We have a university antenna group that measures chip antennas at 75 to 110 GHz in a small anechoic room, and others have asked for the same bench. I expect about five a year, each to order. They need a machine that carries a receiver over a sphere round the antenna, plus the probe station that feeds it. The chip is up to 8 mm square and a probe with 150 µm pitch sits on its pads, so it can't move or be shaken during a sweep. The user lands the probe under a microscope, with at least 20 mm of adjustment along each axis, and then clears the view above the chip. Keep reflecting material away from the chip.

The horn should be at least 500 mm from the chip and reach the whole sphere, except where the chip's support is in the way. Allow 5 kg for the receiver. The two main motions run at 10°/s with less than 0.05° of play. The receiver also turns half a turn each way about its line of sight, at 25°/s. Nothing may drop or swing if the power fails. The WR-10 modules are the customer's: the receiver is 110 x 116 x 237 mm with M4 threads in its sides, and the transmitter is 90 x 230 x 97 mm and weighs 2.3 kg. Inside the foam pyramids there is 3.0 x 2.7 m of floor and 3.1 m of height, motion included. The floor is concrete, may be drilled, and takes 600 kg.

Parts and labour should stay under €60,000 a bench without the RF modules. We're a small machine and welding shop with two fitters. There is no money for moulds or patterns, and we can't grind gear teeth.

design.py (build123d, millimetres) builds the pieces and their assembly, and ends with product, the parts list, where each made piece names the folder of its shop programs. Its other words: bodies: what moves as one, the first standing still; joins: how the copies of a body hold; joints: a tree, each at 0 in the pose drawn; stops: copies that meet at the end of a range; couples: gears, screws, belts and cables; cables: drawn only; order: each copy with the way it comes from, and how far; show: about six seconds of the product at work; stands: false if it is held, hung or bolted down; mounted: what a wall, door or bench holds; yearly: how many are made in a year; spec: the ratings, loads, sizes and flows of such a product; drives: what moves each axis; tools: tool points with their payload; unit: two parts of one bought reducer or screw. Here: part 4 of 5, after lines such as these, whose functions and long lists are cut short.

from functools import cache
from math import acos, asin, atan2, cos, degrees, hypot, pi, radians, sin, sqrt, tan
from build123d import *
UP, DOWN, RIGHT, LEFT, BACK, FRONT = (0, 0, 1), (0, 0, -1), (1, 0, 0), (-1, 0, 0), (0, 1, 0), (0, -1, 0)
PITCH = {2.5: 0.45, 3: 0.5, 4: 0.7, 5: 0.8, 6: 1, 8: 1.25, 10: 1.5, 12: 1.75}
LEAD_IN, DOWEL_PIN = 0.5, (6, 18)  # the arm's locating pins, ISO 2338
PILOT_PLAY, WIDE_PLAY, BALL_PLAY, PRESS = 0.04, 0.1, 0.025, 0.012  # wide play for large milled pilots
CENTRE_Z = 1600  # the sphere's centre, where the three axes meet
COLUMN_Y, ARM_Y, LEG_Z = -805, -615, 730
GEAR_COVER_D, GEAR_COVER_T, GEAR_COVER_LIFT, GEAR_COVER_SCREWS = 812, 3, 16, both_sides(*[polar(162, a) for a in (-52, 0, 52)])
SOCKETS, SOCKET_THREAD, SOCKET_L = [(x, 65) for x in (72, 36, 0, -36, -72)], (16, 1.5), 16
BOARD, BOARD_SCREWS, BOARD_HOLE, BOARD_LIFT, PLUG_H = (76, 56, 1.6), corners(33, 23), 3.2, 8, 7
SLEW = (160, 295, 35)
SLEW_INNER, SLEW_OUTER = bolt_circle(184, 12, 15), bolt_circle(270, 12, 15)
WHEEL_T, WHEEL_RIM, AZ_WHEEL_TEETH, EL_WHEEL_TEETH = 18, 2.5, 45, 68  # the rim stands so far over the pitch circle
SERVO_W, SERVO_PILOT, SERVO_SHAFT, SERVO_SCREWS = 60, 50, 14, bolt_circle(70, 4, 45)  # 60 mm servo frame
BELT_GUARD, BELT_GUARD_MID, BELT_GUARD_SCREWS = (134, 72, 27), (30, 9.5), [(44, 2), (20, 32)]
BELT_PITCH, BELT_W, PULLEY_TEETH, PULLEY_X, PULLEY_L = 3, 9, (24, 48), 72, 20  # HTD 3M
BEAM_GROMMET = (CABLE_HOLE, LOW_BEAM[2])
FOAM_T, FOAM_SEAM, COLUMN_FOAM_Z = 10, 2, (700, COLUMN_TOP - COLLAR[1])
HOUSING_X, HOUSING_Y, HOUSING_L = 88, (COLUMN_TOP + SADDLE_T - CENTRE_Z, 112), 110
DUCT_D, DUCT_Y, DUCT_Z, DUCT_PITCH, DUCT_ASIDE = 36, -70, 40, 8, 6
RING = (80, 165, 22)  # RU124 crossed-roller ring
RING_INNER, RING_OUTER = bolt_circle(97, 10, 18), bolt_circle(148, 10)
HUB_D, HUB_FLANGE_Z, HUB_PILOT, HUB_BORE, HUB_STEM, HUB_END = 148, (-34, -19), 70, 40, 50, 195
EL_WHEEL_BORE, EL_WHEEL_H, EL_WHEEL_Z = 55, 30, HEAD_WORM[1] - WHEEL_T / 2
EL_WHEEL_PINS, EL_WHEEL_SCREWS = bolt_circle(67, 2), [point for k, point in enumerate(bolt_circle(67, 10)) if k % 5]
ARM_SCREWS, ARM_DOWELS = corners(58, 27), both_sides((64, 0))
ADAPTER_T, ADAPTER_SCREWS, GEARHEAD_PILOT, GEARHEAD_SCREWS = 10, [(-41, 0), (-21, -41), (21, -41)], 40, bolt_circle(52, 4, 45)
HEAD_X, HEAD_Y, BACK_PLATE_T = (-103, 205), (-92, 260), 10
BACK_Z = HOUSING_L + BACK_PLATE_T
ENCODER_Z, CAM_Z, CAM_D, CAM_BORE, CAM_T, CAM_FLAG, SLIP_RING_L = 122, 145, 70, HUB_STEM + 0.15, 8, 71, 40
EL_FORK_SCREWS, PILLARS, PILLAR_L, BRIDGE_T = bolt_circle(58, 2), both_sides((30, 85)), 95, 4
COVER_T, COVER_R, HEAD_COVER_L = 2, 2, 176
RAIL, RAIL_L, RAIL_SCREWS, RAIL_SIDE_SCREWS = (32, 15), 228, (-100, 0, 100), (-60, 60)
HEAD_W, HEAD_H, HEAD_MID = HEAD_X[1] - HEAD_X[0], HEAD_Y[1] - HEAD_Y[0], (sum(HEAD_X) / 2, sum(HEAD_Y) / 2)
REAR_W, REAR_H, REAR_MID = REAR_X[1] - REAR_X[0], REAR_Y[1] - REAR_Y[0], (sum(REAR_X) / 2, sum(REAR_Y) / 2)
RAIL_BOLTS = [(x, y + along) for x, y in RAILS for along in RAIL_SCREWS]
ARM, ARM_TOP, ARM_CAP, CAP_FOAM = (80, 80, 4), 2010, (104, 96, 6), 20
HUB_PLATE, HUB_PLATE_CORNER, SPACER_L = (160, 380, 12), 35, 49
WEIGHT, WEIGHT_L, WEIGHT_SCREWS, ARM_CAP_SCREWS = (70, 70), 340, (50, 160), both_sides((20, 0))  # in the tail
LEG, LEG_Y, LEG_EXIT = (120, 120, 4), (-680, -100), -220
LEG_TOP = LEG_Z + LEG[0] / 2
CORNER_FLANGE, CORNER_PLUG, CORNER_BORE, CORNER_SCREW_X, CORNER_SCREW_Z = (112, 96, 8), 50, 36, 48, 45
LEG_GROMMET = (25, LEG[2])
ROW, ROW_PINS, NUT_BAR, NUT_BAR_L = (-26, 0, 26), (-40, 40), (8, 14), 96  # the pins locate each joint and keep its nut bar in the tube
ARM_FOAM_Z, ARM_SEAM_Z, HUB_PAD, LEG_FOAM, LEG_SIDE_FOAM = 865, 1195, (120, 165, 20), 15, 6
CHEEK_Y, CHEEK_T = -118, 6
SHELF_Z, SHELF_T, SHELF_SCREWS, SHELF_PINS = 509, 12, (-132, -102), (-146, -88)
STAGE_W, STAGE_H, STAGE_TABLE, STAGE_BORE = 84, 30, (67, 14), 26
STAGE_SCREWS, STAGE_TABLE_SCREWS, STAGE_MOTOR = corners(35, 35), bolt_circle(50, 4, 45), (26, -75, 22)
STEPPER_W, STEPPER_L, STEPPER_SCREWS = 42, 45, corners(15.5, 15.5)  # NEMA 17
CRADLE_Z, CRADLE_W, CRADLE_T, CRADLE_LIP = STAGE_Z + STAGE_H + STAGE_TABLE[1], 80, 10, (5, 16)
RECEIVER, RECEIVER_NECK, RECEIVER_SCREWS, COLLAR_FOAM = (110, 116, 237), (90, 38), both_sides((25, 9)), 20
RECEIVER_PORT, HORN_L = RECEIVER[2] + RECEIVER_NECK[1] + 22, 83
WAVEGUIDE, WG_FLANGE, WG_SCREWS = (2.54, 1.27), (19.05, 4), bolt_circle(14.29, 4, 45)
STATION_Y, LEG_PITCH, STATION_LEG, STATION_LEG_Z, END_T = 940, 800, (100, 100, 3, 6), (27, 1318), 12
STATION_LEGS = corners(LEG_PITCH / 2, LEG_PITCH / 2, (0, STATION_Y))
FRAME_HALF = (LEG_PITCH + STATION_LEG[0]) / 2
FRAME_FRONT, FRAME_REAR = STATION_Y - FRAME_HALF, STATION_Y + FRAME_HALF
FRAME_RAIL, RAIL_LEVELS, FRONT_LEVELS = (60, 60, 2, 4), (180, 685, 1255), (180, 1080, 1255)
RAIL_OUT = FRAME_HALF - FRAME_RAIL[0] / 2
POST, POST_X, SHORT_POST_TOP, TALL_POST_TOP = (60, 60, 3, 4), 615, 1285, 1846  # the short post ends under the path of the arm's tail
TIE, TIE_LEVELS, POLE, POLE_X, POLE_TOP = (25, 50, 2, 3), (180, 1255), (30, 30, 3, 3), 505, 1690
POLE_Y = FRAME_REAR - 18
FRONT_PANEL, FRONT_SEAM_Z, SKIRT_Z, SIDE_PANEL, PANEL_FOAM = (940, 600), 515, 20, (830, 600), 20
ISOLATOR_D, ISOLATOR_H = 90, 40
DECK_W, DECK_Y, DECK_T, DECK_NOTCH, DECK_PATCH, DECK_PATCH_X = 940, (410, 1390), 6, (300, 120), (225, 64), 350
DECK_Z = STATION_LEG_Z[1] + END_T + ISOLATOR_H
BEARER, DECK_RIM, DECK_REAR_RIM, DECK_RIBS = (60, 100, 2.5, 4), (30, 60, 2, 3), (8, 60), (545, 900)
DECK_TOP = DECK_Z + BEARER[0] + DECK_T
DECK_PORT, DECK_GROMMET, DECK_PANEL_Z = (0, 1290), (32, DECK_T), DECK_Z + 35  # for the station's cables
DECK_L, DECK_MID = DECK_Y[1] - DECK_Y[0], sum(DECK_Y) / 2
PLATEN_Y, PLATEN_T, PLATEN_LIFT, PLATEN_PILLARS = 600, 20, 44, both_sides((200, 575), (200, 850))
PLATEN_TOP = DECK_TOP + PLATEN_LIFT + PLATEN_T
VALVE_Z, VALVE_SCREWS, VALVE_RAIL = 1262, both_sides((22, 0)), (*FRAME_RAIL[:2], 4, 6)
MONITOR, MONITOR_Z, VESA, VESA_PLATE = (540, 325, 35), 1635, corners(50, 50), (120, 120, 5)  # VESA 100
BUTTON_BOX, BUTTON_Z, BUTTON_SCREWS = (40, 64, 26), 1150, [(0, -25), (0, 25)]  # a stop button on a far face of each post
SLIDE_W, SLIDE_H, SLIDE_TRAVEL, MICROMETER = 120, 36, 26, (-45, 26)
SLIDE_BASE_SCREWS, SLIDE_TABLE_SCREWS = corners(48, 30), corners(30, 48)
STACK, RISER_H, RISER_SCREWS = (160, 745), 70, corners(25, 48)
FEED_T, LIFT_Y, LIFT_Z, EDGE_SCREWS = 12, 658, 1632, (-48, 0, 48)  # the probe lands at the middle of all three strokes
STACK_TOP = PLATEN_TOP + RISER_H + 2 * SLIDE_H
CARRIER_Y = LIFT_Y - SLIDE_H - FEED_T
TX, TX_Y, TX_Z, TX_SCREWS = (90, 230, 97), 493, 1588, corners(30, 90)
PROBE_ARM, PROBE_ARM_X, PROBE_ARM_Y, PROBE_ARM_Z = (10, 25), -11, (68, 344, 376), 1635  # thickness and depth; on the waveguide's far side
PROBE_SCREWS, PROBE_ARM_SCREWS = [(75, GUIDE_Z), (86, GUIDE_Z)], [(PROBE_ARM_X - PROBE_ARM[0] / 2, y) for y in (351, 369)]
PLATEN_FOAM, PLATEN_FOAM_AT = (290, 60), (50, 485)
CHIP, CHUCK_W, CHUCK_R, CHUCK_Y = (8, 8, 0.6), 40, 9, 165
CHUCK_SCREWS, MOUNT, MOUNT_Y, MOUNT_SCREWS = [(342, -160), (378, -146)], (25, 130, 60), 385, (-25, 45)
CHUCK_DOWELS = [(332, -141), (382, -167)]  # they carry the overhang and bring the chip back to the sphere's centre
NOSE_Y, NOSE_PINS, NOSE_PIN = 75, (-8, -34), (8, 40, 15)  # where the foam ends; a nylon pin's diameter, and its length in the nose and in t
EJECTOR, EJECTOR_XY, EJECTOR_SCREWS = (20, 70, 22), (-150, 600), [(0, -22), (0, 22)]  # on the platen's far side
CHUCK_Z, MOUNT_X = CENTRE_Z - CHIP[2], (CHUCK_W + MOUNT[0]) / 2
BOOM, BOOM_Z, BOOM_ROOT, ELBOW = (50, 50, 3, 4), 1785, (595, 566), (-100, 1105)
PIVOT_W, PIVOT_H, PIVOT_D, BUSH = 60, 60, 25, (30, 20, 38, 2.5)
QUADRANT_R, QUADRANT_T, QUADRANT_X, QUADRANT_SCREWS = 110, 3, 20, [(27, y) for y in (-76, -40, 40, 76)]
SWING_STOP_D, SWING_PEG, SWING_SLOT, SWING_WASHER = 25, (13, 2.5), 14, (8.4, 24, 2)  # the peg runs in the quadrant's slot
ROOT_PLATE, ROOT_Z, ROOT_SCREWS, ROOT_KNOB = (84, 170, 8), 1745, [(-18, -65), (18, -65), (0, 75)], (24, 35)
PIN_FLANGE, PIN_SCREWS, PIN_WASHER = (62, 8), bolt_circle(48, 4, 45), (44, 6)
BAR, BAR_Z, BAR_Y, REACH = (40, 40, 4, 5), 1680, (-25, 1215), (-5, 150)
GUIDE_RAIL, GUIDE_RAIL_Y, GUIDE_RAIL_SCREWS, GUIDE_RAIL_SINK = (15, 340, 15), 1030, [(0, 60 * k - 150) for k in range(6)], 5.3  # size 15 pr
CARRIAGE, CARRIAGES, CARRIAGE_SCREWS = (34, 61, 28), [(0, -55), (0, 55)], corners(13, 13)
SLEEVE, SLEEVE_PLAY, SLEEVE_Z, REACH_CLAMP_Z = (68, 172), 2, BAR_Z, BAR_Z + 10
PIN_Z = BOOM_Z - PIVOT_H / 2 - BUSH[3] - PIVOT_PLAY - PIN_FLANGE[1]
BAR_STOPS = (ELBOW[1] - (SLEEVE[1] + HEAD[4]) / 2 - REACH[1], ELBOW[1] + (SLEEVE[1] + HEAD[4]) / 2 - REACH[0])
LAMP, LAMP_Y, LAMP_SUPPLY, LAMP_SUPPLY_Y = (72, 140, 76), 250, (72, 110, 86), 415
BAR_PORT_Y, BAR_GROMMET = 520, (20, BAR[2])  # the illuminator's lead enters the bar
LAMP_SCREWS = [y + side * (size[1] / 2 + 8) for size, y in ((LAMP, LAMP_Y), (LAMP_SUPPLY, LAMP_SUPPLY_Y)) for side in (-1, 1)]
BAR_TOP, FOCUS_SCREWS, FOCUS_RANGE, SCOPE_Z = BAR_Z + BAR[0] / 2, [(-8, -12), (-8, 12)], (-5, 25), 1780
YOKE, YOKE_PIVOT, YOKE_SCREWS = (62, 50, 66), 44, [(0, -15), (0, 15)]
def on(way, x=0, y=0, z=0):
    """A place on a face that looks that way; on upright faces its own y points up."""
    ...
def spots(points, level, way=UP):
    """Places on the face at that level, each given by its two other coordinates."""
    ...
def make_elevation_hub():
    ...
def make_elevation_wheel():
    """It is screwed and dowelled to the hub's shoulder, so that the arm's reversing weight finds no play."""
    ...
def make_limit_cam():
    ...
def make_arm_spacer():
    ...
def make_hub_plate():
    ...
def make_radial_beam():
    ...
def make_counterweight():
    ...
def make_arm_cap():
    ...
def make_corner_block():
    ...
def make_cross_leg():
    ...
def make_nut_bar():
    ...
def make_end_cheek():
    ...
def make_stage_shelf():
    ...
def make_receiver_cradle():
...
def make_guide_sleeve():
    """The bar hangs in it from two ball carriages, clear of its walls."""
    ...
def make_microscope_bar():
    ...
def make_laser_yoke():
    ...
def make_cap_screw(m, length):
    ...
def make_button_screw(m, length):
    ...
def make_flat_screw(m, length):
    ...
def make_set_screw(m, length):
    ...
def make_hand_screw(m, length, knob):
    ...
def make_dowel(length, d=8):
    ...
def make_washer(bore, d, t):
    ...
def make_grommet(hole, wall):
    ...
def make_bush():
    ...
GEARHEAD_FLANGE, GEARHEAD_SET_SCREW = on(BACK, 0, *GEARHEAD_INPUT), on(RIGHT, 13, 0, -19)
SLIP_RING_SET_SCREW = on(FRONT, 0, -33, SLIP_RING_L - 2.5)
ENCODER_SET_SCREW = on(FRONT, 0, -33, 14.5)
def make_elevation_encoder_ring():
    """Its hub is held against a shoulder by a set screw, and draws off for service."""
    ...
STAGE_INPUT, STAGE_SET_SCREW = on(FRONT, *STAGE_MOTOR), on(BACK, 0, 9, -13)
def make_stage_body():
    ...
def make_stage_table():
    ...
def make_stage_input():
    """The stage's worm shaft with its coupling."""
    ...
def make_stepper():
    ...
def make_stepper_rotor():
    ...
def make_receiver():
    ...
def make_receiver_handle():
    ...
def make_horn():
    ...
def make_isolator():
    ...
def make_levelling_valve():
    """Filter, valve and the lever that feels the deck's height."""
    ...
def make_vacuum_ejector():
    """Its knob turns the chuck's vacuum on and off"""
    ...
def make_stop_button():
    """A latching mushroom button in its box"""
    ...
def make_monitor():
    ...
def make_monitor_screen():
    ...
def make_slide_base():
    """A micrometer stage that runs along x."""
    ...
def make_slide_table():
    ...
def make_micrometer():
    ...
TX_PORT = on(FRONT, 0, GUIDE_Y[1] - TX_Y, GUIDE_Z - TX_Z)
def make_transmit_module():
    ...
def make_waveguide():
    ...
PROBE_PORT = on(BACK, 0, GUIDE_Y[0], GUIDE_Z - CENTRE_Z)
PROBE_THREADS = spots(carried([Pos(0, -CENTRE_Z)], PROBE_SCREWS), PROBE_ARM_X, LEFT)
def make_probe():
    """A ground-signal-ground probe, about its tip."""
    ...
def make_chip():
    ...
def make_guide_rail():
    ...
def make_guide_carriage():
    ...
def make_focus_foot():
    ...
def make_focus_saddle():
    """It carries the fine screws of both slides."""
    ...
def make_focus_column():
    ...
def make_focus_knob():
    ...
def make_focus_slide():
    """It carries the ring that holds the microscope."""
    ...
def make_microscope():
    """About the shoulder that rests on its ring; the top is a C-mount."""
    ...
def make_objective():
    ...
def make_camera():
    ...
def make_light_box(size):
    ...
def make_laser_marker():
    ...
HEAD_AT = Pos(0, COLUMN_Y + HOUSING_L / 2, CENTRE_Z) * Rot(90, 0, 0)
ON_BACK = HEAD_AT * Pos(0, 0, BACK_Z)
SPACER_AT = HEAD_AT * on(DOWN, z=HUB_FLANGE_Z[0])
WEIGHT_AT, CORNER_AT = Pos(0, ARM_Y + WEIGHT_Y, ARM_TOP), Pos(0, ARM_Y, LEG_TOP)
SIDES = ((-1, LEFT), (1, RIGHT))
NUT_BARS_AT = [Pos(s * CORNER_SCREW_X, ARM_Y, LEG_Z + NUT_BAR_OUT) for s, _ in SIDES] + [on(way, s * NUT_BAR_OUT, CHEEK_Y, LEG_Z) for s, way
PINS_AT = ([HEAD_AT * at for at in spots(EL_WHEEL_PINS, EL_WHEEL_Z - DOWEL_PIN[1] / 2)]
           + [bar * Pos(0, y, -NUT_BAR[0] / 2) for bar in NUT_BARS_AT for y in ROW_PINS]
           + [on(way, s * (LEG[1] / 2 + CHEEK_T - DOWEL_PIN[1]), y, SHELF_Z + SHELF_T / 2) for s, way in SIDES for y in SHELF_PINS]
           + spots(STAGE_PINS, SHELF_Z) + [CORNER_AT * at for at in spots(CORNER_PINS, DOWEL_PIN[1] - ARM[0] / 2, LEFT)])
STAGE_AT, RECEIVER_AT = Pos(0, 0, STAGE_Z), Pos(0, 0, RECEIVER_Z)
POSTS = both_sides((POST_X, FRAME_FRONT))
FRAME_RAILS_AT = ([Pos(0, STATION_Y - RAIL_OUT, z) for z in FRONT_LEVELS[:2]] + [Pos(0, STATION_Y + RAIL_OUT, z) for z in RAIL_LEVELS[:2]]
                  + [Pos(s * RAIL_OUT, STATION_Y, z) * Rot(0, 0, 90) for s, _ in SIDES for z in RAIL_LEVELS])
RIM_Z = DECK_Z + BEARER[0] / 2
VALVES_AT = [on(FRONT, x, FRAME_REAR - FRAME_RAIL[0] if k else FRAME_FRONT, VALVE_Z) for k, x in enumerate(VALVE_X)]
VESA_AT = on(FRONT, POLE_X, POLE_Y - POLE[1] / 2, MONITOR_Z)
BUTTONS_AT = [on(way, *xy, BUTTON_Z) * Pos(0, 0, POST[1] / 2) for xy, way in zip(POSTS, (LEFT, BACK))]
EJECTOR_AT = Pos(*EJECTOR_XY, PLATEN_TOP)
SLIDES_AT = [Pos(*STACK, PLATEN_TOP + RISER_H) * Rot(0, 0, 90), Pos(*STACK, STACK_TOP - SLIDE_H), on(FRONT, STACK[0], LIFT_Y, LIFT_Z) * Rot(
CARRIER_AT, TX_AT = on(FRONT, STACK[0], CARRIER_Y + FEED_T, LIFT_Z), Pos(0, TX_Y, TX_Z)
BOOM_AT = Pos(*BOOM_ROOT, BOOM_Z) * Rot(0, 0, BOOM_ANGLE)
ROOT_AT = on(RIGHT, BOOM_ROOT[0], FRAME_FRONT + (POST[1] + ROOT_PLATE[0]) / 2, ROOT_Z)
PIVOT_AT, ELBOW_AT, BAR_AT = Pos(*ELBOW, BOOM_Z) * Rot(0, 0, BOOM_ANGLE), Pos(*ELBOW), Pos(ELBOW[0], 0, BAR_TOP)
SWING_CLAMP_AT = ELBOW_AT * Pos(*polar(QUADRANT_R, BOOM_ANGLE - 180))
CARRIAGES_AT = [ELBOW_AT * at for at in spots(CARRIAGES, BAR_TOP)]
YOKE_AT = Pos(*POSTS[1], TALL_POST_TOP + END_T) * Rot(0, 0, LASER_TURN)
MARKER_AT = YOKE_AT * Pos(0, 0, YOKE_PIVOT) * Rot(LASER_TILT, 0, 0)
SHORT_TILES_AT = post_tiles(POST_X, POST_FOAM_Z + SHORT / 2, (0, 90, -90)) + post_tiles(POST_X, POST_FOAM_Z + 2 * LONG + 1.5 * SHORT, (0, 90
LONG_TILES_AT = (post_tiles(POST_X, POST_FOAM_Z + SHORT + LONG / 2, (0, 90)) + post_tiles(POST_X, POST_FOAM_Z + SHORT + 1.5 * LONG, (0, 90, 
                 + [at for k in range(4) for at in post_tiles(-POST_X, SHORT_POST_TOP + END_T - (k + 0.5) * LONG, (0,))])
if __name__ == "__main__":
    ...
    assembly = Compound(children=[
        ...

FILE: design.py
        *[ON_BACK * at * make_cap_screw(5, 40) for at in spots(RAIL_BOLTS, RAIL[0])],  # Rail screw
        *[ON_BACK * Pos(*REAR_MID) * on(way, s * (COVER_T - REAR_W / 2), y, RAIL[0] / 2) * make_button_screw(4, 12) for s, way in SIDES for y in RAIL_SIDE_SCREWS],  # Rear cover screw
        *[HEAD_AT * Pos(*HEAD_MID) * on(way, s * HEAD_W / 2, 0, (HOUSING_L - HEAD_COVER_L + BACK_Z) / 2) * Rot(0, 0, 90) * make_head_side_absorber() for s, way in SIDES],  # Head side absorber
        HEAD_AT * on(BACK, HEAD_MID[0], HEAD_Y[1], (HOUSING_L - HEAD_COVER_L - FOAM_T + BACK_Z) / 2) * make_head_top_absorber(),  # Head top absorber-1
        HEAD_AT * Pos(0, 0, HOUSING_L - HEAD_COVER_L - FOAM_T) * make_head_front_absorber(),  # Head front absorber-1
        HEAD_AT * make_elevation_hub(),  # Elevation hub-1
        *[HEAD_AT * at * make_cap_screw(5, 25) for at in spots(RING_INNER, HUB_FLANGE_Z[0] + 5.5, DOWN)],  # Hub screw
        *[at * make_dowel(DOWEL_PIN[1], DOWEL_PIN[0]) for at in PINS_AT],  # Locating pin
        HEAD_AT * Pos(0, 0, EL_WHEEL_Z) * make_elevation_wheel(),  # Elevation wheel-1
        *[HEAD_AT * at * make_cap_screw(5, 40) for at in spots(EL_WHEEL_SCREWS, EL_WHEEL_Z + EL_WHEEL_H)],  # Wheel screw
        HEAD_AT * Pos(0, 0, ENCODER_Z) * make_elevation_encoder_ring(),  # Elevation encoder ring-1
        HEAD_AT * Pos(0, 0, ENCODER_Z) * ENCODER_SET_SCREW * Pos(0, 0, -PILOT_PLAY / 2) * make_set_screw(4, 8),  # Encoder set screw-1
        HEAD_AT * Pos(0, 0, CAM_Z) * make_limit_cam(),  # Limit cam-1
        HEAD_AT * on(FRONT, 0, (PILOT_PLAY - HUB_STEM) / 2 - 8, CAM_Z + CAM_T / 2) * make_set_screw(4, 8),  # Cam set screw-1
        SPACER_AT * make_arm_spacer(),  # Arm spacer-1
        SPACER_AT * Pos(0, 0, SPACER_L) * make_hub_plate(),  # Hub plate-1
        *[SPACER_AT * at * make_cap_screw(8, 75) for at in spots(ARM_SCREWS, SPACER_L + HUB_PLATE[2])],  # Arm screw
        Pos(0, ARM_Y, CENTRE_Z) * make_radial_beam(),  # Radial beam-1
        WEIGHT_AT * make_counterweight(),  # Counterweight-1
        *[on(FRONT, 0, ARM_Y - ARM[1] / 2, ARM_TOP - z) * make_cap_screw(8, 20) for z in WEIGHT_SCREWS],  # Counterweight screw
        WEIGHT_AT * make_arm_cap(),  # Arm cap-1
        *[WEIGHT_AT * at * make_flat_screw(6, 16) for at in spots(ARM_CAP_SCREWS, ARM_CAP[2])],  # Arm cap screw
        CORNER_AT * make_corner_block(),  # Corner block-1
        *[CORNER_AT * on(way, s * ARM[0] / 2, y, CORNER_SCREW_Z) * make_cap_screw(6, 12) for s, way in SIDES for y in ROW],  # Corner side screw
        *[CORNER_AT * Pos(s * CORNER_SCREW_X, y, CORNER_FLANGE[2]) * make_cap_screw(6, 20) for s, _ in SIDES for y in ROW],  # Corner flange screw
        Pos(0, ARM_Y, LEG_Z) * make_cross_leg(),  # Cross leg-1
        on(DOWN, 0, LEG_EXIT, LEG_TOP - LEG[0]) * make_grommet(*LEG_GROMMET),  # Leg grommet-1
        *[at * make_nut_bar() for at in NUT_BARS_AT],  # Nut bar
        *[on(RIGHT, x, CHEEK_Y, LEG_Z) * make_end_cheek() for x in (-LEG[1] / 2 - CHEEK_T, LEG[1] / 2)],  # End cheek
        *[on(way, s * (LEG[1] / 2 + CHEEK_T), CHEEK_Y, LEG_Z + z) * make_cap_screw(6, 20) for s, way in SIDES for z in ROW],  # Cheek screw
        Pos(0, 0, SHELF_Z) * make_stage_shelf(),  # Stage shelf-1
        *[on(way, s * (LEG[1] / 2 + CHEEK_T), y, SHELF_Z + SHELF_T / 2) * make_cap_screw(5, 16) for s, way in SIDES for y in SHELF_SCREWS],  # Shelf screw
        *[on(way, s * ARM[0] / 2, ARM_Y, (ARM_SEAM_Z + ARM_TOP) / 2) * make_beam_side_absorber() for s, way in SIDES],  # Beam side absorber
        *[on(way, s * ARM[0] / 2, ARM_Y, (ARM_FOAM_Z + ARM_SEAM_Z - FOAM_SEAM) / 2) * make_corner_side_absorber() for s, way in SIDES],  # Corner side absorber
        on(BACK, 0, ARM_Y + ARM[1] / 2, (LEG_TOP + LEG_FOAM + ARM_TOP) / 2) * make_beam_front_absorber(),  # Beam front absorber-1
        on(BACK, 0, ARM_Y + ARM[1] / 2 + FOAM_T, CENTRE_Z) * make_hub_absorber(),  # Hub absorber-1
        WEIGHT_AT * Pos(0, FOAM_T / 2, ARM_CAP[2]) * make_cap_absorber(),  # Cap absorber-1
        CORNER_AT * make_leg_top_absorber(),  # Leg top absorber-1
        CORNER_AT * Pos(0, 0, -LEG[0] - LEG_FOAM) * make_leg_under_absorber(),  # Leg under absorber-1
        *[on(RIGHT, x, ARM_Y, LEG_Z) * make_leg_side_absorber() for x in (-LEG[1] / 2 - LEG_SIDE_FOAM, LEG[1] / 2)],  # Leg side absorber
        STAGE_AT * make_stage_body(),  # Stage body-1
        STAGE_AT * make_stage_table(),  # Stage table-1
        STAGE_AT * STAGE_INPUT * make_stage_input(),  # Stage input-1
        STAGE_AT * STAGE_INPUT * STAGE_SET_SCREW * Pos(0, 0, -1) * make_set_screw(3, 6),  # Coupling set screw-1
        *[STAGE_AT * at * make_cap_screw(4, 35) for at in spots(STAGE_SCREWS, STAGE_H - 4.5)],  # Stage screw
        STAGE_AT * STAGE_INPUT * make_stepper(),  # Polarisation motor-1
        STAGE_AT * STAGE_INPUT * make_stepper_rotor(),  # Polarisation rotor-1
        *[STAGE_AT * STAGE_INPUT * at * make_cap_screw(3, 50) for at in spots(STEPPER_SCREWS, STEPPER_L)],  # Stepper screw
        Pos(0, 0, CRADLE_Z) * make_receiver_cradle(),  # Receiver cradle-1
        Pos(0, 0, CRADLE_Z) * Rot(0, 0, 90) * make_drive_sleeve(),  # Drive sleeve-1
        *[RECEIVER_AT * at * make_cap_screw(4, 14) for at in spots(STAGE_TABLE_SCREWS, -4.5)],  # Cradle screw
        RECEIVER_AT * make_receiver(),  # Receiver-1
        RECEIVER_AT * on(RIGHT, RECEIVER[0] / 2, 0, RECEIVER[2] / 2) * make_receiver_handle(),  # Receiver handle-1
        *[RECEIVER_AT * at * make_cap_screw(4, 12) for way in (FRONT, BACK) for at in spots(RECEIVER_SCREWS, way[1] * (RECEIVER[1] / 2 + CRADLE_LIP[0]), way)],  # Receiver screw
        RECEIVER_AT * Pos(0, 0, RECEIVER[2] + RECEIVER_NECK[1]) * make_horn_absorber(),  # Horn absorber-1
        RECEIVER_AT * Pos(0, 0, RECEIVER_PORT) * make_horn(),  # Horn-1
        *[RECEIVER_AT * at * make_cap_screw(2.5, 8) for at in spots(WG_SCREWS, RECEIVER_PORT + WG_FLANGE[1])],  # Horn screw
        *[at * make_station_leg() for at in spots(STATION_LEGS, sum(STATION_LEG_Z) / 2)],  # Station leg
        *[at * make_leg_end() for z in (STATION_LEG_Z[0] - END_T, STATION_LEG_Z[1]) for at in spots(STATION_LEGS, z)],  # Leg end
        *[at * make_frame_rail() for at in FRAME_RAILS_AT],  # Frame rail
        Pos(0, STATION_Y - RAIL_OUT, FRONT_LEVELS[2]) * make_valve_rail(),  # Valve rail-1
        Pos(0, STATION_Y + RAIL_OUT, RAIL_LEVELS[2]) * make_rear_valve_rail(),  # Rear valve rail-1
        Pos(*POSTS[0], (STATION_LEG_Z[0] + SHORT_POST_TOP) / 2) * make_short_post(),  # Short post-1
        Pos(*POSTS[1], (STATION_LEG_Z[0] + TALL_POST_TOP) / 2) * make_tall_post(),  # Tall post-1
        *[at * make_post_end() for at in spots(POSTS, STATION_LEG_Z[0] - END_T) + spots(POSTS[:1], SHORT_POST_TOP)],  # Post end
        Pos(*POSTS[1], TALL_POST_TOP) * make_post_cap(),  # Post cap-1
        *[at * make_stop_button() for at in BUTTONS_AT],  # Stop button
        *[button * at * make_cap_screw(4, 30) for button in BUTTONS_AT for at in spots(BUTTON_SCREWS, BUTTON_BOX[2])],  # Stop button screw
        *[Pos(s * (FRAME_HALF + POST_X - POST[0] / 2) / 2, FRAME_FRONT + 16, z) * make_post_tie() for s, _ in SIDES for z in TIE_LEVELS],  # Post tie
        *[Pos((FRAME_HALF + POLE_X - POLE[0] / 2) / 2, POLE_Y, z) * make_pole_tie() for z in TIE_LEVELS],  # Pole tie
        Pos(POLE_X, POLE_Y, (POLE_Z + POLE_TOP) / 2) * make_monitor_pole(),  # Monitor pole-1
        VESA_AT * make_monitor_plate(),  # Monitor plate-1
        VESA_AT * Pos(0, 0, VESA_PLATE[2]) * make_monitor(),  # Monitor-1
        VESA_AT * Pos(0, 0, VESA_PLATE[2]) * make_monitor_screen(),  # Monitor screen-1
        *[VESA_AT * at * make_cap_screw(4, 12) for at in spots(VESA, 0, DOWN)],  # Monitor screw
        *[at * make_isolator() for at in spots(STATION_LEGS, DECK_Z - ISOLATOR_H)],  # Isolator
        *[at * make_levelling_valve() for at in VALVES_AT],  # Levelling valve
        *[valve * at * make_cap_screw(4, 8) for valve in VALVES_AT for at in spots(VALVE_SCREWS, 3)],  # Valve screw
        Pos(0, DECK_MID, DECK_TOP - DECK_T) * make_deck_plate(),  # Deck plate-1
        Pos(*DECK_PORT, DECK_TOP) * make_grommet(*DECK_GROMMET),  # Deck grommet-1
        *[Pos(s * BEARER_X, DECK_MID, RIM_Z) * make_deck_bearer() for s, _ in SIDES],  # Deck bearer
        *[Pos(0, y, RIM_Z) * make_deck_rib() for y in DECK_RIBS],  # Deck rib
        Pos(0, DECK_Y[1] - DECK_REAR_RIM[0] / 2, RIM_Z) * make_deck_rear_rim(),  # Deck rear rim-1
        *[Pos(s * (DECK_W + DECK_NOTCH[0] - 2 * BEARER[1]) / 4, DECK_Y[0] + DECK_RIM[0] / 2, RIM_Z) * make_deck_front_rim() for s, _ in SIDES],  # Deck front rim
        *[Pos(s * (DECK_NOTCH[0] + DECK_RIM[0]) / 2, DECK_Y[0] + (DECK_NOTCH[1] + DECK_RIM[0]) / 2, RIM_Z) * Rot(0, 0, 90) * make_deck_notch_rim() for s, _ in SIDES],  # Deck notch rim
        on(FRONT, 0, FRAME_FRONT, FRONT_SEAM_Z + FRONT_PANEL[1] / 2) * make_front_absorber(),  # Front absorber-1
        on(FRONT, 0, FRAME_FRONT, (SKIRT_Z + FRONT_SEAM_Z - FOAM_SEAM) / 2) * make_skirt_absorber(),  # Skirt absorber-1
        on(FRONT, DECK_PATCH_X, DECK_Y[0], DECK_Z + DECK_PATCH[1] / 2) * make_deck_absorber(),  # Deck absorber-1
        *[Pos(0, STATION_Y, RAIL_LEVELS[1] + s * (SIDE_PANEL[1] / 2 + 2)) * Rot(0, 0, a) * on(BACK, 0, FRAME_HALF) * make_side_absorber() for a in (90, 0, -90) for s, _ in SIDES],  # Side absorber
        *[at * make_short_post_absorber() for at in SHORT_TILES_AT],  # Short post absorber
        *[at * make_long_post_absorber() for at in LONG_TILES_AT],  # Long post absorber
        *[at * make_platen_pillar() for at in spots(PLATEN_PILLARS, DECK_TOP)],  # Platen pillar
        Pos(0, PLATEN_Y, PLATEN_TOP - PLATEN_T) * make_platen(),  # Platen-1
        *[at * make_cap_screw(6, 70) for at in spots(PLATEN_PILLARS, PLATEN_TOP)],  # Platen screw
        *[on(way, s * PLATEN_FOAM_AT[0], PLATEN_FOAM_AT[1], PLATEN_TOP + PLATEN_FOAM[1] / 2) * make_platen_absorber() for s, way in SIDES],  # Platen absorber
        Pos(*STACK, PLATEN_TOP) * make_slide_riser(),  # Slide riser-1
        *[Pos(*STACK) * at * make_cap_screw(6, 30) for at in spots(RISER_SCREWS, PLATEN_TOP - PLATEN_T, DOWN)],  # Slide riser screw
        Pos(MOUNT_X, MOUNT_Y, PLATEN_TOP - PLATEN_T - MOUNT[2] / 2) * make_chuck_mount(),  # Chuck mount-1
        *[Pos(MOUNT_X, MOUNT_Y + y, PLATEN_TOP) * make_cap_screw(6, 30) for y in MOUNT_SCREWS],  # Mount screw
        on(RIGHT, -CHUCK_W / 2, CHUCK_Y, CHUCK_Z) * make_antenna_chuck(),  # Antenna chuck-1
        *[on(RIGHT, MOUNT_X + MOUNT[0] / 2, y, CHUCK_Z + z) * make_hand_screw(8, 45, 24) for y, z in CHUCK_SCREWS],  # Chuck screw
        *[on(RIGHT, CHUCK_W / 2 - 10, y, CHUCK_Z + z) * make_dowel(20) for y, z in CHUCK_DOWELS],  # Chuck dowel
        on(RIGHT, -CHUCK_W / 2, CHUCK_Y, CHUCK_Z) * make_chuck_nose(),  # Chuck nose-1
        *[on(BACK, 0, NOSE_Y - NOSE_PIN[1], CHUCK_Z + z) * make_dowel(sum(NOSE_PIN[1:]), NOSE_PIN[0] + 0.08) for z in NOSE_PINS],  # Nose pin
        EJECTOR_AT * make_vacuum_ejector(),  # Vacuum ejector-1
        *[EJECTOR_AT * at * make_cap_screw(4, 30) for at in spots(EJECTOR_SCREWS, EJECTOR[2])],  # Ejector screw
        Pos(0, 0, CHUCK_Z) * make_chip(),  # Chip antenna-1
        *[at * make_slide_base() for at in SLIDES_AT],  # Slide base
        *[at * make_slide_table() for at in SLIDES_AT],  # Slide table
        *[at * make_micrometer() for at in SLIDES_AT],  # Micrometer
        *[slide * at * make_cap_screw(5, 20) for slide in SLIDES_AT for at in spots(SLIDE_BASE_SCREWS, SLIDE_H / 2 - 5.5)],  # Slide screw
        Pos(*STACK, STACK_TOP) * make_lift_foot(),  # Lift foot-1
        *[Pos(*STACK) * at * make_cap_screw(5, 20) for at in spots(SLIDE_TABLE_SCREWS, STACK_TOP + FEED_T)],  # Lift foot screw
        on(FRONT, STACK[0], LIFT_Y + FEED_T, LIFT_Z) * make_lift_plate(),  # Lift plate-1
        *[on(FRONT, STACK[0] + x, LIFT_Y + 5.5, STACK_TOP + FEED_T / 2) * make_cap_screw(5, 16) for x in EDGE_SCREWS],  # Lift plate screw
        CARRIER_AT * make_carrier_plate(),  # Carrier plate-1
        *[SLIDES_AT[2] * at * make_cap_screw(5, 20) for at in spots(SLIDE_TABLE_SCREWS, SLIDE_H + FEED_T)],  # Carrier screw
        TX_AT * Pos(0, 0, -FEED_T) * make_module_shelf(),  # Module shelf-1
        *[on(BACK, STACK[0] + x, CARRIER_Y + FEED_T - 5.5, TX_Z - FEED_T / 2) * make_cap_screw(5, 16) for x in EDGE_SCREWS],  # Module shelf screw
        TX_AT * make_transmit_module(),  # Transmit module-1
        *[TX_AT * at * make_cap_screw(5, 20) for at in spots(TX_SCREWS, -FEED_T, DOWN)],  # Module screw
        TX_AT * TX_PORT * make_waveguide(),  # Waveguide-1
        Pos(0, 0, CENTRE_Z) * make_probe(),  # Probe-1
        on(RIGHT, PROBE_ARM_X - PROBE_ARM[0], 0, TX_Z) * make_probe_arm(),  # Probe arm-1
        *[at * make_cap_screw(5, 20) for at in spots(PROBE_ARM_SCREWS, TX_Z - FEED_T, DOWN)],  # Probe arm screw
        *[at * make_cap_screw(3, 16) for at in spots(PROBE_SCREWS, PROBE_ARM_X - PROBE_ARM[0], LEFT)],  # Probe screw
        *[port * at * make_cap_screw(2.5, 8) for port in (TX_AT * TX_PORT, Pos(0, 0, CENTRE_Z) * PROBE_PORT) for at in spots(WG_SCREWS, WG_FLANGE[1])],  # Waveguide screw
        ROOT_AT * Pos(0, 0, ROOT_PLATE[2]) * make_boom_lug(),  # Boom lug-1
        ROOT_AT * make_boom_root(),  # Boom root-1
        *[ROOT_AT * at * make_cap_screw(8, 16) for at in spots(ROOT_SCREWS, 2 * ROOT_PLATE[2])],  # Boom screw
        ROOT_AT * Pos(*ROOT_KNOB, 2 * ROOT_PLATE[2]) * make_hand_screw(8, 16, 50),  # Boom hand screw-1
        BOOM_AT * make_boom(),  # Boom-1
        PIVOT_AT * Pos(0, 0, -PIVOT_H / 2) * make_pivot_block(),  # Pivot block-1
        *[PIVOT_AT * on(way, z=way[2] * PIVOT_H / 2) * make_bush() for way in (DOWN, UP)],  # Pivot bush
        SWING_CLAMP_AT * on(DOWN, z=PIN_Z) * make_washer(*SWING_WASHER),  # Swing clamp washer-1
        SWING_CLAMP_AT * on(DOWN, z=PIN_Z - SWING_WASHER[2]) * make_hand_screw(8, 16, 32),  # Swing clamp screw-1
        ELBOW_AT * Pos(0, 0, PIN_Z) * make_pivot_pin(),  # Pivot pin-1
        SWING_CLAMP_AT * on(DOWN, z=BOOM_Z - BOOM[1] / 2) * make_swing_stop(),  # Swing stop-1
        ELBOW_AT * Pos(0, 0, PIN_Z) * make_swing_quadrant(),  # Swing quadrant-1
        *[ELBOW_AT * at * make_button_screw(5, 10) for at in spots(QUADRANT_SCREWS, PIN_Z + QUADRANT_T)],  # Quadrant screw
        *[ELBOW_AT * at * make_flat_screw(5, 16) for at in spots(PIN_SCREWS, PIN_Z + PIN_FLANGE[1])],  # Pivot pin screw
        ELBOW_AT * Pos(0, 0, PIN_Z + PIN_L) * make_pivot_cap(),  # Pivot cap-1
        ELBOW_AT * Pos(0, 0, PIN_Z + PIN_L + PIN_WASHER[1]) * make_cap_screw(8, 20),  # Pivot cap screw-1
        ELBOW_AT * Pos(0, 0, SLEEVE_Z) * make_guide_sleeve(),  # Guide sleeve-1
        *[at * make_guide_carriage() for at in CARRIAGES_AT],  # Guide carriage
        *[carriage * at * make_cap_screw(4, 16) for carriage in CARRIAGES_AT for at in spots(CARRIAGE_SCREWS, PIN_Z - BAR_TOP - 4.5)],  # Carriage screw
        BAR_AT * Pos(0, GUIDE_RAIL_Y) * make_guide_rail(),  # Guide rail-1
        *[BAR_AT * Pos(0, GUIDE_RAIL_Y) * at * make_cap_screw(4, 16) for at in spots(GUIDE_RAIL_SCREWS, GUIDE_RAIL[2] - GUIDE_RAIL_SINK)],  # Guide rail screw
        ELBOW_AT * on(LEFT, -BAR[0] / 2 - 20, 0, REACH_CLAMP_Z) * make_hand_screw(8, 20, 32),  # Reach clamp screw-1
        BAR_AT * Pos(0, 0, -BAR[0] / 2) * make_microscope_bar(),  # Microscope bar-1
        BAR_AT * Pos(0, BAR_PORT_Y) * make_grommet(*BAR_GROMMET),  # Bar grommet-1
        *[on(LEFT, ELBOW[0] - BAR[0] / 2, y, REACH_CLAMP_Z) * make_cap_screw(4, 6) for y in BAR_STOPS],  # Bar stop screw
        BAR_AT * Pos(0, LAMP_Y) * make_light_box(LAMP),  # Illuminator-1
        BAR_AT * Pos(0, LAMP_SUPPLY_Y) * make_light_box(LAMP_SUPPLY),  # Illuminator supply-1
        *[BAR_AT * Pos(0, y, 2) * make_cap_screw(4, 8) for y in LAMP_SCREWS],  # Illuminator screw
        BAR_AT * make_focus_foot(),  # Focus foot-1
        BAR_AT * make_focus_saddle(),  # Focus saddle-1
        BAR_AT * make_focus_column(),  # Focus column-1
        *[BAR_AT * on(LEFT, -22, 0, z) * make_focus_knob() for z in (40, 160)],  # Focus knob
        *[BAR_AT * at * make_cap_screw(5, 10) for at in spots(FOCUS_SCREWS, -BAR[2], DOWN)],  # Focus screw
        BAR_AT * make_focus_slide(),  # Focus slide-1
        on(FRONT, 0, -28, SCOPE_Z - 16) * make_set_screw(5, 8),  # Microscope set screw-1
        Pos(0, 0, SCOPE_Z) * make_microscope(),  # Microscope-1
        Pos(0, 0, SCOPE_Z - 75) * make_objective(),  # Objective-1
        Pos(0, 0, SCOPE_Z + 132) * make_camera(),  # Camera-1
        YOKE_AT * make_laser_yoke(),  # Laser yoke-1
        *[YOKE_AT * at * make_cap_screw(4, 8) for at in spots(YOKE_SCREWS, COVER_T)],  # Yoke screw
        MARKER_AT * make_laser_marker(),  # Laser marker-1
        *[YOKE_AT * on(way, s * YOKE[0] / 2, 0, YOKE_PIVOT) * make_hand_screw(5, 10, 22) for s, way in SIDES],  # Marker screw
    ])


# ======== Pieces, link by link
STEEL, STAINLESS, ALU, ALU_SHEET = "mild steel S235", "stainless steel 304", "aluminium 6061-T6", "aluminium 5052-H32"
WORM_STEEL, WHEEL_BRONZE = "case-hardening steel 16MnCr5", "phosphor bronze"
BLACK, ANODISED, BLACKENED, SILVER = "#17181c paint", "black anodised", "blackened steel", "aluminium"
AZ_SERVO = "AC servo motor 200 V 400 W 1.27 N m, 60 mm frame, with encoder"
EL_SERVO = "AC servo motor 200 V 400 W 1.27 N m, 60 mm frame, with encoder and 24 V spring brake"
STEPPER = "stepper motor NEMA 17, 24 V 1.2 A 0.4 N m"
GEARHEAD = "right-angle planetary gearbox 5:1, 60 mm frame"
AZ_WORM_SET, EL_WORM_SET = (f"duplex worm gear set, module 2, {count}:1, hardened and ground worm, throated bronze wheel, ends and bore finished"
                            for count in (AZ_WHEEL_TEETH, EL_WHEEL_TEETH))
STAGE = "rotary stage, worm gearbox 80:1, 67 mm table, with coupling and home sensor"
SLEWING, ROLLER_RING = "crossed-roller bearing RU228, 160 x 295 x 35", "crossed-roller bearing RU124, 80 x 165 x 22"
ANGULAR, COAX_JOINT = "angular-contact bearing 7905, 25 x 42 x 9", "coaxial rotary joint DC to 26.5 GHz, SMA"
SLIP_RING, SLIDE = "through-bore slip ring 50 mm, 8 x 2 A", "micrometer stage 120 x 120, 26 mm travel, with lock"
HYBRID_RING = "slip ring, 6 x 10 A 250 V and 20 x 2 A, with coaxial rotary joint DC to 26.5 GHz"
MIXER, SCREEN = "WR-10 receiver module with triplexer", "24 inch monitor, VESA 100"
FOCUS, SCOPE = "focusing mount with worm drive, two micrometer cross slides and 40 mm ring", "zoom microscope 0.7 to 4.5 x with 5 x objective"
BALL_GUIDE = "linear ball guide, size 15, rail 340 mm with two preloaded carriages"


def made(material, finish, count=1):
    return count, {"material": material, "finish": finish}


def absorber(count=1):
    return made("foam", "#262628 foam", count)


def bought(name, count=1, finish=None, grams=None, **more):
    return count, {"bought": name, **{key: value for key, value in dict(finish=finish, grams=grams, **more).items() if value}}


def screws(size, count=1, standard="ISO4762"):
    return bought(f"{standard} {size}", count)


def bright(size, count):
    return bought(f"ISO4762 {size}", count, "stainless steel")


def seal(size):
    return bought(f"radial lip seal {size}", finish="black rubber", material="rubber NBR")


def grommet(sizes, kind="grommet"):
    return bought(f"{kind} for a {sizes[0]} mm hole", finish="black rubber", material="rubber EPDM")


def threads(places, d, length, male=False, pitch=None):
    return [{"male": male, "d": d, "pitch": pitch or PITCH[d], "from": tuple(at.position), "to": tuple((at * Pos(0, 0, -length)).position)} for at in places]


def standoffs(m, length, count):
    return bought(f"hexagon spacer M{m} x {length}, male and female", count, "brass", threads=threads([Location()], m, m + 3, True) + threads([Pos(0, 0, length)], m, 2 * m))


def sockets(name, count=1):
    return bought(f"{name}, M16 x 1.5 mount", count, "nickel", 30, threads=threads([Location()], SOCKET_THREAD[0], SOCKET_L, True, SOCKET_THREAD[1]))


COAX_STATOR = {"Rotary joint": bought(COAX_JOINT, 1, "stainless steel", 70), "Rotary joint screw": screws("M3x10", 3)}
COAX_ROTOR = {"Rotary joint rotor": bought(COAX_JOINT, 1, "stainless steel", 20)}
WORM_RINGS = {"Worm bearing inner ring": bought(ANGULAR, 2, "steel", 16)}
MAIN_AXIS = {  # what the fixed sides of both main axes share
    "Worm cap": made(ALU, ANODISED), "Worm cap screw": screws("M4x16", 4), "Worm bearing outer ring": bought(ANGULAR, 2, "steel", 27),
    "Preload shim": bought("laminated shim ring 35 x 42 x 2", 2, "steel"), "Earth lug": bought("earth ring terminal M4", 1, "tin"), "Earth screw": screws("M4x6"),
    "Servo screw": screws("M5x14", 4), "Encoder read head": bought("absolute encoder read head, BiSS-C, 5 V", 1, "grey plastic", 18),
    "Read head screw": screws("M3x12", 2), "Limit board": made("FR4", "green"), "Board standoff": standoffs(3, BOARD_LIFT, 4), "Board screw": screws("M3x6", 4)}
SLIDE_FIXED = {"Slide base": bought(SLIDE, 1, ANODISED, 750), "Slide screw": screws("M5x20", 4)}
SLIDE_MOVING = {"Slide table": bought(SLIDE, 1, ANODISED, 600, threads=threads(spots(SLIDE_TABLE_SCREWS, SLIDE_H), 5, 11)),
                "Micrometer": bought(SLIDE, 1, "chrome", 150)}
SENSOR = "inductive proximity sensor 24 V PNP, 18 mm block"
C_MOUNT = dict(d=25.4, pitch=0.794)

LINKS = {
    "base": {
        "Base plate": made(STEEL, BLACK),

        "Levelling foot": bought("levelling foot M12", 4, "zinc steel", 190, threads=threads([Pos(0, 0, 52)], 12, 40, True)),
        "Station foot": bought("bolt-down levelling foot M12 with swivel spindle", 6, "zinc steel", 310, threads=threads([Pos(0, 0, 52)], 12, 40, True)),
        "Foot nut": screws("M12", 4, "ISO4032"), "Dowel": screws("8x20", 3, "ISO2338"), **MAIN_AXIS,
        "Drive guard": made(ALU_SHEET, BLACK), "Guard screw": screws("M5x10", 5, "ISO7380"),
        "Socket panel": made(ALU, ANODISED, 2), "Panel screw": screws("M5x12", 4, "ISO7380"),
        "Motor socket": sockets("keyed motor socket, 6 poles with earth, 250 V 10 A", 2), "Coaxial socket": sockets("N bulkhead socket", 3),
        "Signal socket": sockets("keyed signal socket, 24 poles", 4),
        "Air coupling": sockets("bulkhead air coupling with four push-in outlets"),
        "Stop post": made(STEEL, BLACKENED, 2), "Stop post screw": screws("M12x100", 2),
        "Stop buffer": bought("hollow rubber buffer 30 x 52 x 50, 90 Shore A", 2, "black rubber", material="rubber NBR"),
        "Limit sensor": bought(SENSOR, 3, "orange plastic", 25), "Sensor screw": screws("M3x12", 6),
        "Reader riser": made(ALU, SILVER), "Reader arm": made(STAINLESS, "stainless steel"), "Reader arm screw": screws("M3x25", 2),
        "Azimuth slip ring": bought(HYBRID_RING, 1, SILVER, 600), "Slip ring screw": screws("M4x12", 4),
        "Azimuth housing": made("cast iron", BLACKENED), "Slewing bearing outer ring": bought(SLEWING, 1, "steel", 6400), "Slewing screw": screws("M10x70", 12),
        "Worm box": made(ALU, ANODISED), "Worm box lid": made(ALU, ANODISED), "Lid screw": screws("M5x20", 4), "Box screw": screws("M6x80", 4),
        "Mesh block": made(STEEL, BLACKENED), "Mesh block screw": screws("M6x30", 2), "Mesh screw": screws("M6x30", 1, "ISO4026"), "Mesh nut": screws("M6", 1, "ISO4032"),
        "Shaft bearing outer ring": bought("BEARING 6004", 2), "Worm seal": seal("25 x 35 x 7"), "Shaft seal": seal("20 x 30 x 5"),
        "Motor plate": made(ALU, ANODISED), "Motor plate screw": screws("M5x16", 4, "ISO7380"), "Azimuth motor": bought(AZ_SERVO, 1, BLACK, 800),
        "Toothed belt": bought("toothed belt HTD 264-3M-9", 1, "black rubber", 6, material="rubber CR"),
        "Belt guard": made(ALU_SHEET, BLACK), "Belt guard standoff": standoffs(4, BELT_GUARD[2] - COVER_T, 2), "Belt guard screw": screws("M4x8", 2, "ISO7380"),
        "Station leg": made(STEEL, BLACK, 4), "Leg end": made(STEEL, BLACK, 8), "Frame rail": made(STEEL, BLACK, 10),
        "Valve rail": made(STEEL, BLACK), "Rear valve rail": made(STEEL, BLACK),
        "Short post": made(STEEL, BLACK), "Tall post": made(STEEL, BLACK), "Post end": made(STEEL, BLACK, 3), "Post cap": made(STEEL, BLACK),
        "Post tie": made(STEEL, BLACK, 4), "Pole tie": made(STEEL, BLACK, 2), "Monitor pole": made(STEEL, BLACK), "Monitor plate": made(STEEL, BLACK),
        "Monitor": bought(SCREEN, 1, "black plastic", 2600, threads=threads(spots(VESA, 0, DOWN), 4, 10)),
        "Monitor screen": bought(SCREEN, 1, "#2b3440 plastic", 600), "Monitor screw": screws("M4x12", 4),
        "Stop button": bought("emergency stop button in a box, two break contacts, 24 V 2 A", 2, "red plastic", 70), "Stop button screw": screws("M4x30", 4),
        "Isolator": bought("air spring isolator 90 mm, M12 stud", 4, BLACK, 600, threads=threads([Location()], 12, 12, True)),
        "Levelling valve": bought("levelling valve with air filter", 3, SILVER, 250), "Valve screw": screws("M4x8", 6),
        "Deck plate": made(STAINLESS, "stainless steel"), "Deck bearer": made(STAINLESS, "stainless steel", 2), "Deck rib": made(STAINLESS, "stainless steel", 2),
        "Deck rear rim": made(STAINLESS, "stainless steel"), "Deck front rim": made(STAINLESS, "stainless steel", 2), "Deck notch rim": made(STAINLESS, "stainless steel", 2),
        "Deck grommet": grommet(DECK_GROMMET), "Deck absorber": absorber(), "Front absorber": absorber(), "Skirt absorber": absorber(),
        "Side absorber": absorber(6), "Short post absorber": absorber(6), "Long post absorber": absorber(9),
        "Platen pillar": made(ALU, SILVER, 4), "Platen": made(ALU, "grey anodised"), "Platen screw": screws("M6x70", 4),
        "Platen absorber": absorber(2), "Slide riser": made(ALU, ANODISED), "Slide riser screw": screws("M6x30", 4), **SLIDE_FIXED,
        "Chuck mount": made(ALU, "#6e1416 paint"), "Mount screw": screws("M6x30", 2), "Antenna chuck": made("acetal (POM)", "white plastic"),
        "Chuck screw": bought("knurled screw M8 x 45", 2, "stainless steel", threads=threads([Location()], 8, 45, True)),
        "Chuck dowel": screws("8x20", 2, "ISO2338"), "Chuck nose": made("foam", "white plastic"),
        "Nose pin": bought("nylon dowel pin 8 x 55", 2, "white plastic", material="PA6"),
        "Vacuum ejector": bought("vacuum ejector with hand valve and silencer, 5 bar, push-in ports", 1, "grey plastic", 60), "Ejector screw": screws("M4x30", 2),
        "Chip antenna": bought("chip antenna under test", 1, "gold", 0.1, prop=True),
        "Boom lug": made(STEEL, BLACK), "Boom root": made(STEEL, BLACK), "Boom screw": screws("M8x16", 3), "Boom": made(STEEL, BLACK),
        "Boom hand screw": bought("knurled screw M8 x 16", 1, SILVER, 80, threads=threads([Location()], 8, 16, True)),
        "Swing stop": made(STEEL, BLACK), "Pivot block": made(STEEL, BLACK), "Pivot bush": bought("flanged bush 25 x 30 x 20", 2, "bronze", material="sintered bronze"),
        "Swing clamp screw": bought("knurled screw M8 x 16, 32 mm head", 1, "stainless steel", threads=threads([Location()], 8, 16, True)),
        "Swing clamp washer": bought("large washer ISO 7093 M8", 1, "stainless steel"),
        "Laser yoke": made(ALU_SHEET, BLACK), "Yoke screw": screws("M4x8", 2),
        "Laser marker": bought("cross-line laser 24 V, class 2", 1, BLACK, 150,
                               threads=threads([on(way, s * (YOKE[0] / 2 - COVER_T)) for s, way in SIDES], 5, 10)),
        "Marker screw": bought("knurled screw M5 x 10", 2, "stainless steel", threads=threads([Location()], 5, 10, True)),
    },
    "azimuth rotor": {
        "Azimuth rotor": bought(AZ_SERVO, 1, "steel", 300), "Motor pulley set screw": screws("M4x6", 1, "ISO4026"),
        "Motor pulley": bought("toothed pulley HTD 3M, 24 teeth", 1, SILVER, 18, threads=threads([on(RIGHT, 13, 0, PULLEY_L - 4)], 4, 6)),
    },
    "azimuth worm": {
        "Azimuth worm": bought(AZ_WORM_SET, 1, "steel", material=WORM_STEEL), **WORM_RINGS, "Pulley key": bought("parallel key DIN 6885 5 x 5 x 16", 1, "steel"),
        "Worm pulley": bought("toothed pulley HTD 3M, 48 teeth", 1, SILVER, 55, threads=threads([on(RIGHT, 13, 0, PULLEY_L - 4)], 4, 4)),
        "Worm pulley set screw": screws("M4x4", 1, "ISO4026"),
    },
    "pinion": {
        "Pinion shaft": made("alloy steel 42CrMo4", "steel"), "Shaft bearing inner ring": bought("BEARING 6004", 2),
        "Shaft key": bought("parallel key DIN 6885 6 x 6 x 18", 2, "steel"), "Azimuth wheel": bought(AZ_WORM_SET, 1, "bronze", material=WHEEL_BRONZE),
        "Wheel spacer": made(STEEL, "steel"), "Pinion": made("alloy steel 42CrMo4", "steel"), "Pinion retainer": made(STEEL, BLACKENED), "Pinion screw": screws("M6x16"),
    },
    "column": {
        "Slewing bearing inner ring": bought(SLEWING, 1, "steel", 5000, threads=threads(spots(SLEW_INNER, SLEW[2]), 10, SLEW[2])),
        "Azimuth hub": made("steel C45", BLACKENED), "Azimuth encoder ring": bought("absolute encoder ring 130 x 150", 1, "stainless steel", 300),
        "Azimuth fork": made(STAINLESS, "stainless steel"), "Fork screw": screws("M3x8", 2), "Dowel": screws("8x20", 8, "ISO2338"),
        "Azimuth slip ring rotor": bought(HYBRID_RING, 1, SILVER, 350),
        "Azimuth gear": made("steel C45", "steel"), "Turntable": made(STEEL, BLACKENED), "Gear dowel": screws("8x40", 2, "ISO2338"), "Turntable screw": screws("M10x50", 12),
        "Gear cover": made(ALU_SHEET, BLACK, 2), "Cover standoff": standoffs(5, GEAR_COVER_LIFT, 6), "Gear cover screw": screws("M5x10", 6, "ISO7380"),
        "Low beam": made(STEEL, BLACK), "Beam lug": made(STEEL, BLACK, 2), "Beam screw": screws("M10x25", 4), "Stop dog": made(STEEL, BLACK),
        "Disc boss": made(STEEL, BLACK, 6), "Disc": made(ALU_SHEET, BLACK), "Disc screw": screws("M8x20", 6, "ISO10642"), "Disc absorber": absorber(), "Disc plug": absorber(),
        "Column pad": made(STEEL, BLACK), "Column flange": made(STEEL, BLACK), "Column screw": screws("M10x20", 6), "Column": made(STEEL, BLACK),
        "Gusset cheek": made(STEEL, BLACK, 2), "Gusset back": made(STEEL, BLACK), "Collar bar": made(STEEL, BLACK, 2),
        "Foot shim": bought("slotted machinery shim 50 x 50 x 0.5", 6, "stainless steel"), "Collar shim": made("steel DC01", BLACKENED, 2),
        "Saddle plate": made(STEEL, BLACK), "Saddle side": made(STEEL, BLACK, 2), "Collar screw": bright("M6x20", 12), "Saddle screw": screws("M8x25", 4),
        "Beam grommet": grommet(BEAM_GROMMET), "Saddle cable grip": grommet((DUCT_D,), "three-cable grip"),
        "Gusset absorber": absorber(), "Column side absorber": absorber(4), "Column front absorber": absorber(),
        "Head housing": made(ALU, ANODISED), "Grease plug": screws("M10x10", 1, "ISO4026"), **MAIN_AXIS, **COAX_STATOR,
        "Elevation bearing outer ring": bought(ROLLER_RING, 1, "steel", 1550), "Outer ring screw": screws("M5x25", 10),
        "Gearhead adapter": made(ALU, ANODISED), "Adapter screw": screws("M6x20", 3), "Gearhead screw": screws("M5x12", 4),
        "Gearhead": bought(GEARHEAD, 1, SILVER, 1450, threads=threads(spots(GEARHEAD_SCREWS, 0, DOWN), 5, 10)
                           + threads([GEARHEAD_FLANGE * Pos(*point) for point in SERVO_SCREWS], 5, 12)),
        "Elevation motor": bought(EL_SERVO, 1, BLACK, 1400), "Back plate": made(ALU, ANODISED), "Back plate screw": screws("M6x20", 6), "Hub seal": seal("55 x 70 x 8"),
        "Limit sensor": bought(SENSOR, 2, "orange plastic", 25), "Sensor screw": screws("M3x12", 4),
        "Bridge standoff": standoffs(5, PILLAR_L, 2), "Joint bridge": made(ALU, SILVER), "Bridge screw": screws("M5x12", 2), "Slip ring": bought(SLIP_RING, 1, SILVER, 380),
        "Head cover": made(ALU_SHEET, BLACK), "Cover lug": made(ALU, BLACK, 5), "Cover screw": screws("M4x20", 3, "ISO7380"),
        "Head floor": made(ALU_SHEET, BLACK), "Floor screw": screws("M4x10", 4, "ISO7380"),
        "Rear cover": made(ALU_SHEET, BLACK), "Cover rail": made(ALU, "grey anodised", 2), "Rail screw": bright("M5x40", 6), "Rear cover screw": screws("M4x12", 4, "ISO7380"),
        "Head side absorber": absorber(2), "Head top absorber": absorber(), "Head front absorber": absorber(),
    },
    "elevation rotor": {
        "Elevation rotor": bought(EL_SERVO, 1, "steel", 300), "Gearhead set screw": screws("M5x6", 1, "ISO4026"),
        "Gearhead input": bought(GEARHEAD, 1, "steel", 85, threads=threads([GEARHEAD_SET_SCREW], 5, 6)),
    },
    "elevation worm": {
        "Elevation worm": bought(EL_WORM_SET, 1, "steel", material=WORM_STEEL), **WORM_RINGS, "Gearhead key": bought("parallel key DIN 6885 5 x 5 x 16", 1, "steel"),
        "Gearhead output": bought(GEARHEAD, 1, "steel", 145),
    },
    "arm": {
        "Elevation bearing inner ring": bought(ROLLER_RING, 1, "steel", 1050, threads=threads(spots(RING_INNER, RING[2]), 5, RING[2])),
        "Elevation hub": made("steel C45", BLACKENED), "Hub screw": screws("M5x25", 10),
        "Elevation wheel": bought(EL_WORM_SET, 1, "bronze", material=WHEEL_BRONZE), "Wheel screw": screws("M5x40", 8), "Locating pin": screws("6x18", 18, "ISO2338"),
        "Elevation encoder ring": bought("absolute encoder ring 50 x 80 with hub", 1, "stainless steel", 170, threads=threads([ENCODER_SET_SCREW], 4, 8)),
        "Encoder set screw": screws("M4x8", 1, "ISO4026"),
        "Limit cam": made(STEEL, BLACKENED), "Cam set screw": screws("M4x8", 1, "ISO4026"),
        "Slip ring rotor": bought(SLIP_RING, 1, SILVER, 150, threads=threads([*spots(EL_FORK_SCREWS, SLIP_RING_L), SLIP_RING_SET_SCREW], 3, 8)),
        "Slip ring set screw": screws("M3x6", 1, "ISO4026"), "Leg grommet": grommet(LEG_GROMMET),
        "Elevation fork": made(STAINLESS, "stainless steel"), "Fork screw": screws("M3x8", 2), **COAX_ROTOR, "Dowel": screws("8x20", 4, "ISO2338"),
        "Arm spacer": made(ALU, ANODISED), "Hub plate": made(ALU, BLACK), "Arm screw": screws("M8x75", 4), "Radial beam": made(ALU, BLACK),
        "Counterweight": made(STEEL, BLACK), "Counterweight screw": screws("M8x20", 2), "Arm cap": made(ALU, ANODISED), "Arm cap screw": screws("M6x16", 2, "ISO10642"),
        "Corner block": made(ALU, ANODISED), "Corner side screw": bright("M6x12", 6), "Corner flange screw": bright("M6x20", 6),
        "Cross leg": made(ALU, BLACK), "Nut bar": made(STEEL, BLACKENED, 4), "End cheek": made(ALU, ANODISED, 2), "Cheek screw": bright("M6x20", 6),
        "Stage shelf": made(ALU, ANODISED), "Shelf screw": screws("M5x16", 4), **COAX_STATOR,
        "Beam side absorber": absorber(2), "Corner side absorber": absorber(2), "Beam front absorber": absorber(), "Hub absorber": absorber(), "Cap absorber": absorber(),
        "Leg top absorber": absorber(), "Leg under absorber": absorber(), "Leg side absorber": absorber(2),
        "Stage body": bought(STAGE, 1, ANODISED, 600, threads=threads([STAGE_INPUT * Pos(*point) for point in STEPPER_SCREWS], 3, 8)),
        "Stage screw": screws("M4x35", 4), "Polarisation motor": bought(STEPPER, 1, BLACK, 250), "Stepper screw": screws("M3x50", 4),
    },
    "polarisation rotor": {
        "Polarisation rotor": bought(STEPPER, 1, "steel", 80), "Coupling set screw": screws("M3x6", 1, "ISO4026"),
        "Stage input": bought(STAGE, 1, "brass", 70, threads=threads([STAGE_SET_SCREW], 3, 6.5)),
    },
    "receiver": {
        "Stage table": bought(STAGE, 1, ANODISED, 280, threads=threads(spots(STAGE_TABLE_SCREWS, STAGE_H + STAGE_TABLE[1]), 4, 10)),
        "Receiver cradle": made(ALU, ANODISED), "Cradle screw": screws("M4x14", 4), "Drive sleeve": made("PA12", "black plastic"), **COAX_ROTOR,
        "Receiver": bought(MIXER, 1, "#cfd3d8 paint", 2400,
                           threads=threads([at for way in (FRONT, BACK) for at in spots(RECEIVER_SCREWS, way[1] * RECEIVER[1] / 2, way)], 4, 9)
                           + threads(spots(WG_SCREWS, RECEIVER_PORT), 2.5, 6)),
        "Receiver handle": bought(MIXER, 1, BLACK, 30), "Receiver screw": screws("M4x12", 4), "Horn absorber": absorber(),
        "Horn": bought("WR-10 conical horn", 1, "gold", 80), "Horn screw": screws("M2.5x8", 4),
    },
    "feed y": {**SLIDE_MOVING, **SLIDE_FIXED},
    "feed x": {
        **SLIDE_MOVING, **SLIDE_FIXED, "Lift foot": made(ALU, ANODISED), "Lift foot screw": screws("M5x20", 4),
        "Lift plate": made(ALU, ANODISED), "Lift plate screw": screws("M5x16", 3),
    },
    "feed z": {
        **SLIDE_MOVING, "Carrier plate": made(ALU, ANODISED), "Carrier screw": screws("M5x20", 4), "Module shelf": made(ALU, ANODISED), "Module shelf screw": screws("M5x16", 3),
        "Transmit module": bought("WR-10 frequency extender module", 1, "#cfd3d8 paint", 2300, threads=threads(spots(TX_SCREWS, 0, DOWN), 5, 10)
                                  + threads([TX_PORT * Pos(*point) for point in WG_SCREWS], 2.5, 6)),
        "Module screw": screws("M5x20", 4), "Waveguide": bought("WR-10 straight waveguide 220 mm", 1, "gold", 40), "Waveguide screw": screws("M2.5x8", 8),
        "Probe arm": made(ALU, ANODISED), "Probe arm screw": screws("M5x20", 2), "Probe screw": screws("M3x16", 2),
        "Probe": bought("WR-10 probe, ground-signal-ground, 150 um pitch", 1, "gold", 40,
                        threads=threads([PROBE_PORT * Pos(*point) for point in WG_SCREWS], 2.5, 6) + threads(PROBE_THREADS, 3, 8)),
    },
    "sleeve": {
        "Pivot pin": made("steel C45", BLACKENED), "Pivot pin screw": screws("M5x16", 4, "ISO10642"), "Pivot cap": made(STEEL, BLACKENED), "Pivot cap screw": screws("M8x20"),
        "Guide sleeve": made(ALU, ANODISED), "Swing quadrant": made(STEEL, BLACKENED), "Quadrant screw": screws("M5x10", 4, "ISO7380"),
        "Guide carriage": bought(BALL_GUIDE, 2, "steel", 180, threads=threads(spots(CARRIAGE_SCREWS, CARRIAGE[2]), 4, 6)), "Carriage screw": screws("M4x16", 8),
        "Reach clamp screw": bought("knurled screw M8 x 20 with brass tip", 1, "stainless steel", threads=threads([Location()], 8, 20, True)),
    },
